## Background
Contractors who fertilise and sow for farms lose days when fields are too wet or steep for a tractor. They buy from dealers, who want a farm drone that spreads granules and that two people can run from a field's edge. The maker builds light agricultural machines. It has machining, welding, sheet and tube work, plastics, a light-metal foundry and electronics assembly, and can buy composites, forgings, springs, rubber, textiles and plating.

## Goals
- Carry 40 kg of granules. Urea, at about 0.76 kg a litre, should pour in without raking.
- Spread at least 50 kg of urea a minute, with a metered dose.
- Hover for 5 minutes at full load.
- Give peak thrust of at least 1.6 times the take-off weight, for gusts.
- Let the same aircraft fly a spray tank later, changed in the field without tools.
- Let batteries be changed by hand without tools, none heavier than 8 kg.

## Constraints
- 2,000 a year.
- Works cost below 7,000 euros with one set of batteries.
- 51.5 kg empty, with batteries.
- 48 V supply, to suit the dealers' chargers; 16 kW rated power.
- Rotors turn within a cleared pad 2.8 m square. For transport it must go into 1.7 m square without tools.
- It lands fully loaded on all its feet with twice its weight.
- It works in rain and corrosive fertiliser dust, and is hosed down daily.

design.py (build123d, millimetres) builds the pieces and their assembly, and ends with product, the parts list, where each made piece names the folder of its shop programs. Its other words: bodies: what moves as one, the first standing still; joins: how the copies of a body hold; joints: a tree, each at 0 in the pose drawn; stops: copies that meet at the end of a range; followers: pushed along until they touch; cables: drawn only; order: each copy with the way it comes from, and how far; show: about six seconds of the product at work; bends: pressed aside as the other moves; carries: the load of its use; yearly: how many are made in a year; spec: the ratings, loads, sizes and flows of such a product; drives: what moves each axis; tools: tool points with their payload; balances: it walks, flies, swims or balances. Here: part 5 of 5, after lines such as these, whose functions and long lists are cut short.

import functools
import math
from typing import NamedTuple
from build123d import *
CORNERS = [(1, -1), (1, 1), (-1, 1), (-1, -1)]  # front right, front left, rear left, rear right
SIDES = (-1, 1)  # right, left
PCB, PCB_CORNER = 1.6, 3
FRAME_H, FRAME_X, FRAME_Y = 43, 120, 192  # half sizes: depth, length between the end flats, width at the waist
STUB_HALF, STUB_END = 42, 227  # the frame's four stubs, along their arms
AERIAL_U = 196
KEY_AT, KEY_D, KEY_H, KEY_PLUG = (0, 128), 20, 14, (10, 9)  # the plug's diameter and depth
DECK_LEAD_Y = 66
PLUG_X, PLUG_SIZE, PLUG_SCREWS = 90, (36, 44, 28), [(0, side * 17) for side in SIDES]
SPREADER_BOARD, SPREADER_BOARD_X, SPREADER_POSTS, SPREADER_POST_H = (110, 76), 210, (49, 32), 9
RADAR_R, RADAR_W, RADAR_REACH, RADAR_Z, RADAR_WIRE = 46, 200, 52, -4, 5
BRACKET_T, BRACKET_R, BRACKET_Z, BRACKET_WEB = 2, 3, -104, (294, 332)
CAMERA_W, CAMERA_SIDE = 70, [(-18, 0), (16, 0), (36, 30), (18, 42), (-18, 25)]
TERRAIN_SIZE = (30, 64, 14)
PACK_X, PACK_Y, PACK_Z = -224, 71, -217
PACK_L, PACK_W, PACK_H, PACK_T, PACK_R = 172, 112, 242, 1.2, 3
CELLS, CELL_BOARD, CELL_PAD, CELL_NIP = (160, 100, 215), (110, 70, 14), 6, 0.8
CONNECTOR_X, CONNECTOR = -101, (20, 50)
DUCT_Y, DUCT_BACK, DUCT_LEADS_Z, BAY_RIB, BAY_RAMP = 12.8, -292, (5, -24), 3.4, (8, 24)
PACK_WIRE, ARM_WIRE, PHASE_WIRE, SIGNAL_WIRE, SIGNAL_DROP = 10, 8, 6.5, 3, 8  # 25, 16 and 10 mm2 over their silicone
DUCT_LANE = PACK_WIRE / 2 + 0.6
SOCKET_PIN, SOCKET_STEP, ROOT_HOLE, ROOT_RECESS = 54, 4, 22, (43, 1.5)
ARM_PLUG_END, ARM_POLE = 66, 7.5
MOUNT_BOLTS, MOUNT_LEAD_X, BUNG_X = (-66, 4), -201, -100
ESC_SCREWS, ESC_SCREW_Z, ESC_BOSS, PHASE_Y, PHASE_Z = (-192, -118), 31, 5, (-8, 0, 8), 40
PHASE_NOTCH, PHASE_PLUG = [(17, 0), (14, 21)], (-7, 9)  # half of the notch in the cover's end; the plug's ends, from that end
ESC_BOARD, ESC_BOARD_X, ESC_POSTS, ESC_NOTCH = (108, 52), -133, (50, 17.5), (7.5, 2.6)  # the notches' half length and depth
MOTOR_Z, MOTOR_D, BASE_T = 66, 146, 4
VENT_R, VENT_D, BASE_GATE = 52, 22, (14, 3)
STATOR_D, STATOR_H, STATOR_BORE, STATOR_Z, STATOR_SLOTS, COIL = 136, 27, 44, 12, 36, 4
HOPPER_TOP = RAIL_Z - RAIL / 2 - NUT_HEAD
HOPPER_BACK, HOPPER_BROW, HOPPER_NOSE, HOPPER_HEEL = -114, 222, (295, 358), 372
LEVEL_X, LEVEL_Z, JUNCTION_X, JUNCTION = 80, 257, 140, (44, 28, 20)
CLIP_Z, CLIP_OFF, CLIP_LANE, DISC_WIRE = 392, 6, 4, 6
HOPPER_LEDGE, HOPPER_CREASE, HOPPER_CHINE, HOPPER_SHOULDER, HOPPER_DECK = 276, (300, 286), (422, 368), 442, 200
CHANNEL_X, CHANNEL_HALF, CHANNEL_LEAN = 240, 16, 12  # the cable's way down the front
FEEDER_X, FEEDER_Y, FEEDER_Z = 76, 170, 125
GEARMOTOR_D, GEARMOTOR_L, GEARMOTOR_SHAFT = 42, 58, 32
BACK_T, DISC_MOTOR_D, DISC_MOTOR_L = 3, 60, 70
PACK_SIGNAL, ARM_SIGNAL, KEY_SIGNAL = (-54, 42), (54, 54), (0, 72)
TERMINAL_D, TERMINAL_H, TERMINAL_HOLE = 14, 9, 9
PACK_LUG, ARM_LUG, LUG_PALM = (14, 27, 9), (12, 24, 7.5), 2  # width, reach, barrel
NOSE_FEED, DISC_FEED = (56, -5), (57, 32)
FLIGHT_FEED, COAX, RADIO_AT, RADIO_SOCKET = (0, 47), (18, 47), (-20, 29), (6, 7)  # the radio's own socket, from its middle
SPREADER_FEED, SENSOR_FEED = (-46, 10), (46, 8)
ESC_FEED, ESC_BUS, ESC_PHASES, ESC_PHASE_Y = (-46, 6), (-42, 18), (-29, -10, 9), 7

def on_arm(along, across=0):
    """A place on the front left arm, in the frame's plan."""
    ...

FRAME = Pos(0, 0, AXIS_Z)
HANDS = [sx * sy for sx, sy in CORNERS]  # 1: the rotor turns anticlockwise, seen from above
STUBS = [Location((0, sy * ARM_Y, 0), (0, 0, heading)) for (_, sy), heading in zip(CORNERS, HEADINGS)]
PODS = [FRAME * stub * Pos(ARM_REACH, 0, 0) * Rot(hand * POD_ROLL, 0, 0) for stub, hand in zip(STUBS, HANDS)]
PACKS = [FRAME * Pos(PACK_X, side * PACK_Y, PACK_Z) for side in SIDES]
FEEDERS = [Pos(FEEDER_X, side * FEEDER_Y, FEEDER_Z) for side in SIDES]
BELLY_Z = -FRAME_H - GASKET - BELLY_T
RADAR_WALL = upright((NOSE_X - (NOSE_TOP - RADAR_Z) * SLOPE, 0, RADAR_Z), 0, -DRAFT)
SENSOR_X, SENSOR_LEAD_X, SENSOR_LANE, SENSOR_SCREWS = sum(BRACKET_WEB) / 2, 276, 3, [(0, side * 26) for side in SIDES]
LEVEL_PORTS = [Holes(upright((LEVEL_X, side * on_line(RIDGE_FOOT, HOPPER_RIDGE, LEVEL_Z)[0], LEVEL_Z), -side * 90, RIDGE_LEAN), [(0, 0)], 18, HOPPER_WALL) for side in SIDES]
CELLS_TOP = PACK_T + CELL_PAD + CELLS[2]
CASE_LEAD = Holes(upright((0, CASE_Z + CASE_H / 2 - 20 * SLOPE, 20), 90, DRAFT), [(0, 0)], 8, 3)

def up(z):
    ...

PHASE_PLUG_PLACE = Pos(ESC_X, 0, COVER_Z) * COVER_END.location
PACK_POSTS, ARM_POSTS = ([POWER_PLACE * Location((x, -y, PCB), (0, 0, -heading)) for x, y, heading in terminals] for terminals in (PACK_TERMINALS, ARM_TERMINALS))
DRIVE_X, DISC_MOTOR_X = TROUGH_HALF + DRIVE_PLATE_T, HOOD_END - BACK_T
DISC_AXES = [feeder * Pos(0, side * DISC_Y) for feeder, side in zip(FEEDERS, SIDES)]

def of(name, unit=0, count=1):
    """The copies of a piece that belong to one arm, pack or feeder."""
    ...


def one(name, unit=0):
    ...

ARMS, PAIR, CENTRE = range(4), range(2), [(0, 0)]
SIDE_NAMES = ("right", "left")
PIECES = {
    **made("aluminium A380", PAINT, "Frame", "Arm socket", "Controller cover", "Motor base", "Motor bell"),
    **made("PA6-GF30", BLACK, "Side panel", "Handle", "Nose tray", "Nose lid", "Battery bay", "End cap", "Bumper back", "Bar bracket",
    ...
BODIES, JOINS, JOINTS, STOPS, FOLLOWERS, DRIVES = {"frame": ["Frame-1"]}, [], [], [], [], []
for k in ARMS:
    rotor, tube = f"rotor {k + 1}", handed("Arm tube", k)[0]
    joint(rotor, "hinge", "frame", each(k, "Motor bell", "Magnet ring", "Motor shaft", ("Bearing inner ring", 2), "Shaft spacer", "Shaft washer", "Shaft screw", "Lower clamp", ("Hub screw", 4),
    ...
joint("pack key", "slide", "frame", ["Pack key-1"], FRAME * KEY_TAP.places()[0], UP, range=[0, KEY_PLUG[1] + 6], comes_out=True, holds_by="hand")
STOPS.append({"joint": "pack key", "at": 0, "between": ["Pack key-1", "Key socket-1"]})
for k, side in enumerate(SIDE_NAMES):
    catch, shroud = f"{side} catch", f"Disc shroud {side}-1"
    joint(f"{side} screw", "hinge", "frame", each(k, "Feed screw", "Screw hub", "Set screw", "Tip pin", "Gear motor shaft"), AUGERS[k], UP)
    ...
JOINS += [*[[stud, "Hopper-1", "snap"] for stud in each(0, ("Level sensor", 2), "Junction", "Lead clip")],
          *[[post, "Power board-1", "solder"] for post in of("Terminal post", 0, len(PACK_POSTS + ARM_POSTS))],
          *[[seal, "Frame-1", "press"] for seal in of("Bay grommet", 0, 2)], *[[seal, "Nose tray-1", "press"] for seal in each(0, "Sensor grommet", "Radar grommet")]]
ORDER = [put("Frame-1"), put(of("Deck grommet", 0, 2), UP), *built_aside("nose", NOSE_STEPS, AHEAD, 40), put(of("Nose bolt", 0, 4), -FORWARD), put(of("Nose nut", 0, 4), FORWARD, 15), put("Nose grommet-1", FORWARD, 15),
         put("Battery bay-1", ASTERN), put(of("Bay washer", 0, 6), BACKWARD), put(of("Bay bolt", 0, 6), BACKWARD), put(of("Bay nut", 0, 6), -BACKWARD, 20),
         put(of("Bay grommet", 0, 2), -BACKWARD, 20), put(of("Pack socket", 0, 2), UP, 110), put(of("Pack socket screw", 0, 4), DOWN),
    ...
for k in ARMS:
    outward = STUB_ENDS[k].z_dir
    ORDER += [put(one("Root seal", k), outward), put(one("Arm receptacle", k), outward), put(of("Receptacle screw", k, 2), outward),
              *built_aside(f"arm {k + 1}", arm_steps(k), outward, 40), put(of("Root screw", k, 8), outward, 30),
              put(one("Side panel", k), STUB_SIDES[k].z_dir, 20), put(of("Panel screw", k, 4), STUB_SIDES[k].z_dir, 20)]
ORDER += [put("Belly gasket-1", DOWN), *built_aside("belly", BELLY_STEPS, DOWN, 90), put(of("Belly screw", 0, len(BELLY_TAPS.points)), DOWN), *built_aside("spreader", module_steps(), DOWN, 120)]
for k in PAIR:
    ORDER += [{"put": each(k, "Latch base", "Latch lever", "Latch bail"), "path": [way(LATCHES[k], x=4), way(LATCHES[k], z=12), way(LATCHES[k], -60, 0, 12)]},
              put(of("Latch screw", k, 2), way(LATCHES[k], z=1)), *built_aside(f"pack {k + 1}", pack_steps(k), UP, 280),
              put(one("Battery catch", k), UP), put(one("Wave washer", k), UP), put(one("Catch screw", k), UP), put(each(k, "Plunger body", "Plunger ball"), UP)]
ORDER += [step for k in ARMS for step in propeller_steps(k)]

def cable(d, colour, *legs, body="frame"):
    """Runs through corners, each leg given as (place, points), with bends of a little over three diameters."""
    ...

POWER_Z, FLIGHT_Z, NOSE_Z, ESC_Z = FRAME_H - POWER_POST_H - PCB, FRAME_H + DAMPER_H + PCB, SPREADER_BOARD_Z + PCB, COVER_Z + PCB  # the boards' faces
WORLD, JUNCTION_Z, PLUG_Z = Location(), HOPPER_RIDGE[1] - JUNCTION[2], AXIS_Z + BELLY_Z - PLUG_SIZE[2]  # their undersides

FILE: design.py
FEED_X, SENSORS_X, SOCKET_X = SPREADER_BOARD_X + SPREADER_FEED[0], SPREADER_BOARD_X + SENSOR_FEED[0], PACK_X + CONNECTOR_X
POLES = ((1, "red"), (-1, "black"))


def from_lug(post, width, reach, barrel):
    return post * up(TERMINAL_H + barrel / 2), [(reach, 0, 0), (reach + width, 0, 0)]


CABLES = [cable(5, "grey", (FRAME, [(*FLIGHT_FEED, FLIGHT_Z + 4), (0, DECK_LEAD_Y, FLIGHT_Z + 6), (0, DECK_LEAD_Y, POWER_Z + PCB)])),
          cable(SIGNAL_WIRE, "grey", (FRAME, [(*KEY_AT, FRAME_H - 10), (*KEY_AT, 0), (*KEY_SIGNAL, 0), (*KEY_SIGNAL, POWER_Z - 4)])),
          cable(7, "black", (FRAME, [(*NOSE_FEED, POWER_Z - 4), (90, -5, 0), (140, -5, 0), (FEED_X, -SPREADER_FEED[1], NOSE_Z + 4)])),
          cable(7, "black", (FRAME, [(FEED_X, SPREADER_FEED[1], NOSE_Z + 4), (140, 5, 0), (PLUG_X + 4, 5, 0), (PLUG_X + 4, 0, BELLY_Z + 8)])),
          cable(RADAR_WIRE, "black", (FRAME, [(SENSORS_X, SENSOR_FEED[1], NOSE_Z + 3), (280, 12, RADAR_Z), (292, 0, RADAR_Z), (RADAR_WALL.origin.X, 0, RADAR_Z)])),
          cable(4, "black", (FRAME, [(0, -FLIGHT_FEED[1], FLIGHT_Z + 4), (0, -DECK_LEAD_Y, FLIGHT_Z + 4), (0, -DECK_LEAD_Y, 26), (0, -30, 26), (72, 0, 26), (104, 0, 7), (140, 0, 7)]),
                (FRAME * Pos(0, SENSOR_LANE), [(SENSOR_LEAD_X, 0, 7), (SENSOR_LEAD_X, 0, BRACKET_Z + 14), (SENSOR_X + CAMERA_SIDE[0][0], 0, BRACKET_Z + 14)])),
          cable(4, "black", (FRAME, [(SENSORS_X, -SENSOR_FEED[1], NOSE_Z + 2)]),
                (FRAME * Pos(0, -SENSOR_LANE), [(SENSOR_LEAD_X, 0, NOSE_Z + 12), (SENSOR_LEAD_X, 0, BRACKET_Z - 7), (SENSOR_X - TERRAIN_SIZE[0] / 2, 0, BRACKET_Z - 7)])),
          cable(13, "red", (WORLD, [(PLUG_X + PLUG_SIZE[0] / 2 - 1, 0, PLUG_Z + 16), (172, 0, PLUG_Z + 16), (CHANNEL_X + 10, 0, 462), (212, 0, JUNCTION_Z + 8), (JUNCTION_X + JUNCTION[0] / 2, 0, JUNCTION_Z + 8)]))]
for k, (side, name) in enumerate(zip(SIDES, SIDE_NAMES)):
    flank, lane, z = side * (PACK_Y - CONNECTOR[1] / 2), side * DUCT_LANE, DUCT_LEADS_Z[k] - SIGNAL_DROP
    motor_back = DISC_MOTOR_X - DISC_MOTOR_L
    CABLES += [*[cable(PACK_WIRE, colour, from_lug(post, *PACK_LUG), (FRAME * up(height), [(-100, lane, 0), (SOCKET_X - 4, lane, 0), (SOCKET_X - 4, flank, 0)]))
                 for (_, colour), post, height in zip(POLES, PACK_POSTS[2 * k:], DUCT_LEADS_Z)],
               cable(SIGNAL_WIRE, "grey", (FRAME, [(SOCKET_X + 5, flank, z), (SOCKET_X + 5, 0, z), (-104, 0, z), (-85, side * PACK_SIGNAL[1], z), (PACK_SIGNAL[0], side * PACK_SIGNAL[1], POWER_Z - 4)])),
               *[cable(d, colour, (PACKS[k], [(-25, y, CELLS_TOP + CELL_BOARD[2]), (-60, y, PACK_H + 9), (CONNECTOR_X + CONNECTOR[0] / 2, y, PACK_H + 9)]), body=f"{name} pack")
                 for d, colour, y in ((PACK_WIRE, "red", 16), (PACK_WIRE, "black", 5), (SIGNAL_WIRE, "grey", -3))],
               cable(SIGNAL_WIRE, "black", (LEVEL_PORTS[k].plane.location, [(0, 0, 14), (0, 0, 28)]), (Pos(JUNCTION_X - 12, side * 8, JUNCTION_Z), [(0, 0, -24), (0, 0, 0)])),
               cable(5, "black", (Pos(JUNCTION_X + 12, side * 8, JUNCTION_Z), [(0, 0, 0), (0, 0, -30)]),
                     (FEEDERS[k], [(DRIVE_X + CASE_LEAD.plane.origin.Z, y, height) for y, height in ((-side * 80, 92), (0, 92), (0, GEARMOTOR_D / 2))])),
               cable(DISC_WIRE, "black", (FRAME * Pos(DISC_FEED[0], side * DISC_FEED[1]), [(0, 0, POWER_Z - 4), (0, 0, 0)]), (FRAME * Pos(PLUG_X - 5, side * CLIP_LANE), [(0, 0, -26), (0, 0, BELLY_Z + 8)])),
               cable(DISC_WIRE, "black", (Pos(0, side * CLIP_LANE), [(PLUG_X - 5, 0, PLUG_Z), (PLUG_X - 5, 0, HOPPER_TOP + 8), (HOPPER_BACK - CLIP_OFF, 0, HOPPER_TOP + 8), (HOPPER_BACK - CLIP_OFF, 0, CLIP_Z - 40)]),
                     (DISC_AXES[k], [(motor_back - 20, 0, 36), (motor_back - 20, 0, 0), (motor_back, 0, 0)]))]
for k, ((sx, sy), pod) in enumerate(zip(CORNERS, PODS)):
    stub, beside = FRAME * STUBS[k], -7 * HANDS[k]
    receptacle, plug_end, (inlet_x, inlet_y), (bus_x, bus_y) = STUB_END + ROOT_RECESS[1], STUB_END + ARM_PLUG_END, ESC_FEED, ESC_BUS
    for (pole, colour), post in zip(POLES, ARM_POSTS[2 * k:]):
        lane = pole * (ARM_WIRE / 2 + 0.3)
        CABLES += [cable(ARM_WIRE, colour, from_lug(post, *ARM_LUG), (stub, [(75 - 10 * pole, 0, lane), (receptacle, 0, lane)])),
                   cable(ARM_WIRE, colour, (stub, [(plug_end, 0, pole * ARM_POLE), (plug_end + 20, 0, pole * ARM_POLE)]),
                         (pod, [(MOUNT_LEAD_X - 90, lane, 0), (MOUNT_LEAD_X - 22, lane, 0), (MOUNT_LEAD_X + 11.5, lane, ESC_Z + 6), (ESC_BOARD_X + inlet_x + 4, pole * inlet_y, ESC_Z + ARM_WIRE / 2)]))]
    CABLES += [cable(SIGNAL_WIRE, "grey", (FRAME, [(sx * ARM_SIGNAL[0], sy * ARM_SIGNAL[1], POWER_Z - 4)]), (stub, [(110, beside, 0), (receptacle, beside, 0)])),
               cable(SIGNAL_WIRE, "grey", (stub, [(plug_end, -7, 0), (plug_end + 20, -7, 0)]),
                     (pod, [(MOUNT_LEAD_X - 90, 0, 8), (MOUNT_LEAD_X - 21, 0, 8), (MOUNT_LEAD_X + 14, 0, 43), (ESC_BOARD_X + bus_x, bus_y, 43), (ESC_BOARD_X + bus_x, bus_y, ESC_Z + 4)]))]
    for land, y in zip(ESC_PHASES, PHASE_Y):
        x, (inner, outer) = ESC_BOARD_X + land, (PHASE_PLUG_PLACE.position.X + end for end in PHASE_PLUG)
        CABLES += [cable(PHASE_WIRE, "black", (pod, [(x, ESC_PHASE_Y, ESC_Z + PHASE_WIRE / 2), (x + 16, y, PHASE_Z), (inner, y, PHASE_Z)])),
                   cable(5, "black", (pod, [(outer, y, PHASE_Z), (4 - VENT_R, y, PHASE_Z), (4 - VENT_R, 0.7 * y, MOTOR_Z + STATOR_Z - COIL)]))]
    x, y = on_arm(AERIAL_U)
    socket = (COAX[0], sy * COAX[1]) if sx > 0 else (RADIO_AT[0] + sy * RADIO_SOCKET[0], sy * (RADIO_AT[1] + RADIO_SOCKET[1]))
    CABLES.append(cable(3, "black", (FRAME, [(sx * x, sy * y, FRAME_H - 10), (sx * x, sy * y, 18), (sx * 12, sy * 104, 18), (sx * 5, sy * 88, 28), (sx * 5, sy * DECK_LEAD_Y, 28),
                                             (sx * 5, sy * DECK_LEAD_Y, FLIGHT_Z + 4), (*socket, FLIGHT_Z + 4)])))

SPIN = {f"rotor {k + 1}": 1 for k in ARMS}
SPREAD = {**SPIN, **{f"{side} screw": 0.3 for side in SIDE_NAMES}, **{f"{side} disc": 0.8 for side in SIDE_NAMES}}

product = {
    "name": "Farm quadcopter with granule spreader",
    "yearly": 2000,
    "pieces": PIECES, "bodies": BODIES, "joins": JOINS, "joints": JOINTS, "stops": STOPS, "followers": FOLLOWERS, "drives": DRIVES, "order": ORDER,
    "bends": [[bail, one("Hopper lid", k)] for k in PAIR for bail in of("Lid bail", k, 2)],
    "tools": [{"on": "Hopper-1", "at": [FEEDER_X, 0, HOPPER_CHINE[1]], "payload_kg": 40}],
    "carries": [{"on": ["Hopper-1"], "newtons": 400}],
    "balances": True,
    # Rails: 48 V from two 13S packs in parallel, 330 A at rated power and 700 A for 30 s, by four 25 mm2 leads in the bay's duct to lugs on the power board;
    #   12 V 1 A from the power board's converter to the flight board and camera, 12 V 1 A from the spreader board's to radars and level sensors; 3.3 V is made on each board.
    # Four CAN buses, so that a fault on one leaves the others working: rotors, packs, nose (spreader board and radars), and module (from the spreader board).
    # Rotor motors: two 16 mm2 leads and a signal lead, by the receptacle and plug in each arm's root, to the controller board (200 A for 30 s; it reads
    #   its phase currents and its temperature); three phase leads, by the plug in its cover, to the stator. No encoders or brakes.
    # Packs: a signal lead from each protection board, by plug and socket, to the power board, which also gives the flight board the rail's voltage.
    #   The lead also carries the pack's own loop through the key: while that is open, the protection board keeps the output off.
    # Feed screws and level sensors: spreader board (switched, 10 A fuses), module plug, red cable, junction; a lead to each sensor and each gear motor's own driver (2.5 A, 6.3 at peak).
    # Discs: a 20 A fuse each on the power board, module plug, one lead down behind the hopper to each motor's own driver (8 A, 16 at peak). A lead has two 1.5 mm2 cores,
    #   and a twisted pair that branches from the module bus in the plug; the driver takes its speed from that bus, and stops the disc when it is silent.
    # Radar and terrain radar: one lead each to the spreader board. Camera: USB to a radio on the flight board. Aerials: four coaxial leads to the flight board.
    # There is no stop button: the radio disarms the motors, the key cuts both packs, and each pack's protection board and fuse cut its output.
    "cables": CABLES,
    "show": [{"move": {name: 360 * share for name, share in SPIN.items()}, "seconds": 1.5},
             {"move": {name: 3600 * share for name, share in SPREAD.items()}, "seconds": 4.5, "steady": True}],
    "spec": {"grams": 51500, "volts": 48, "watts": 16000},
}
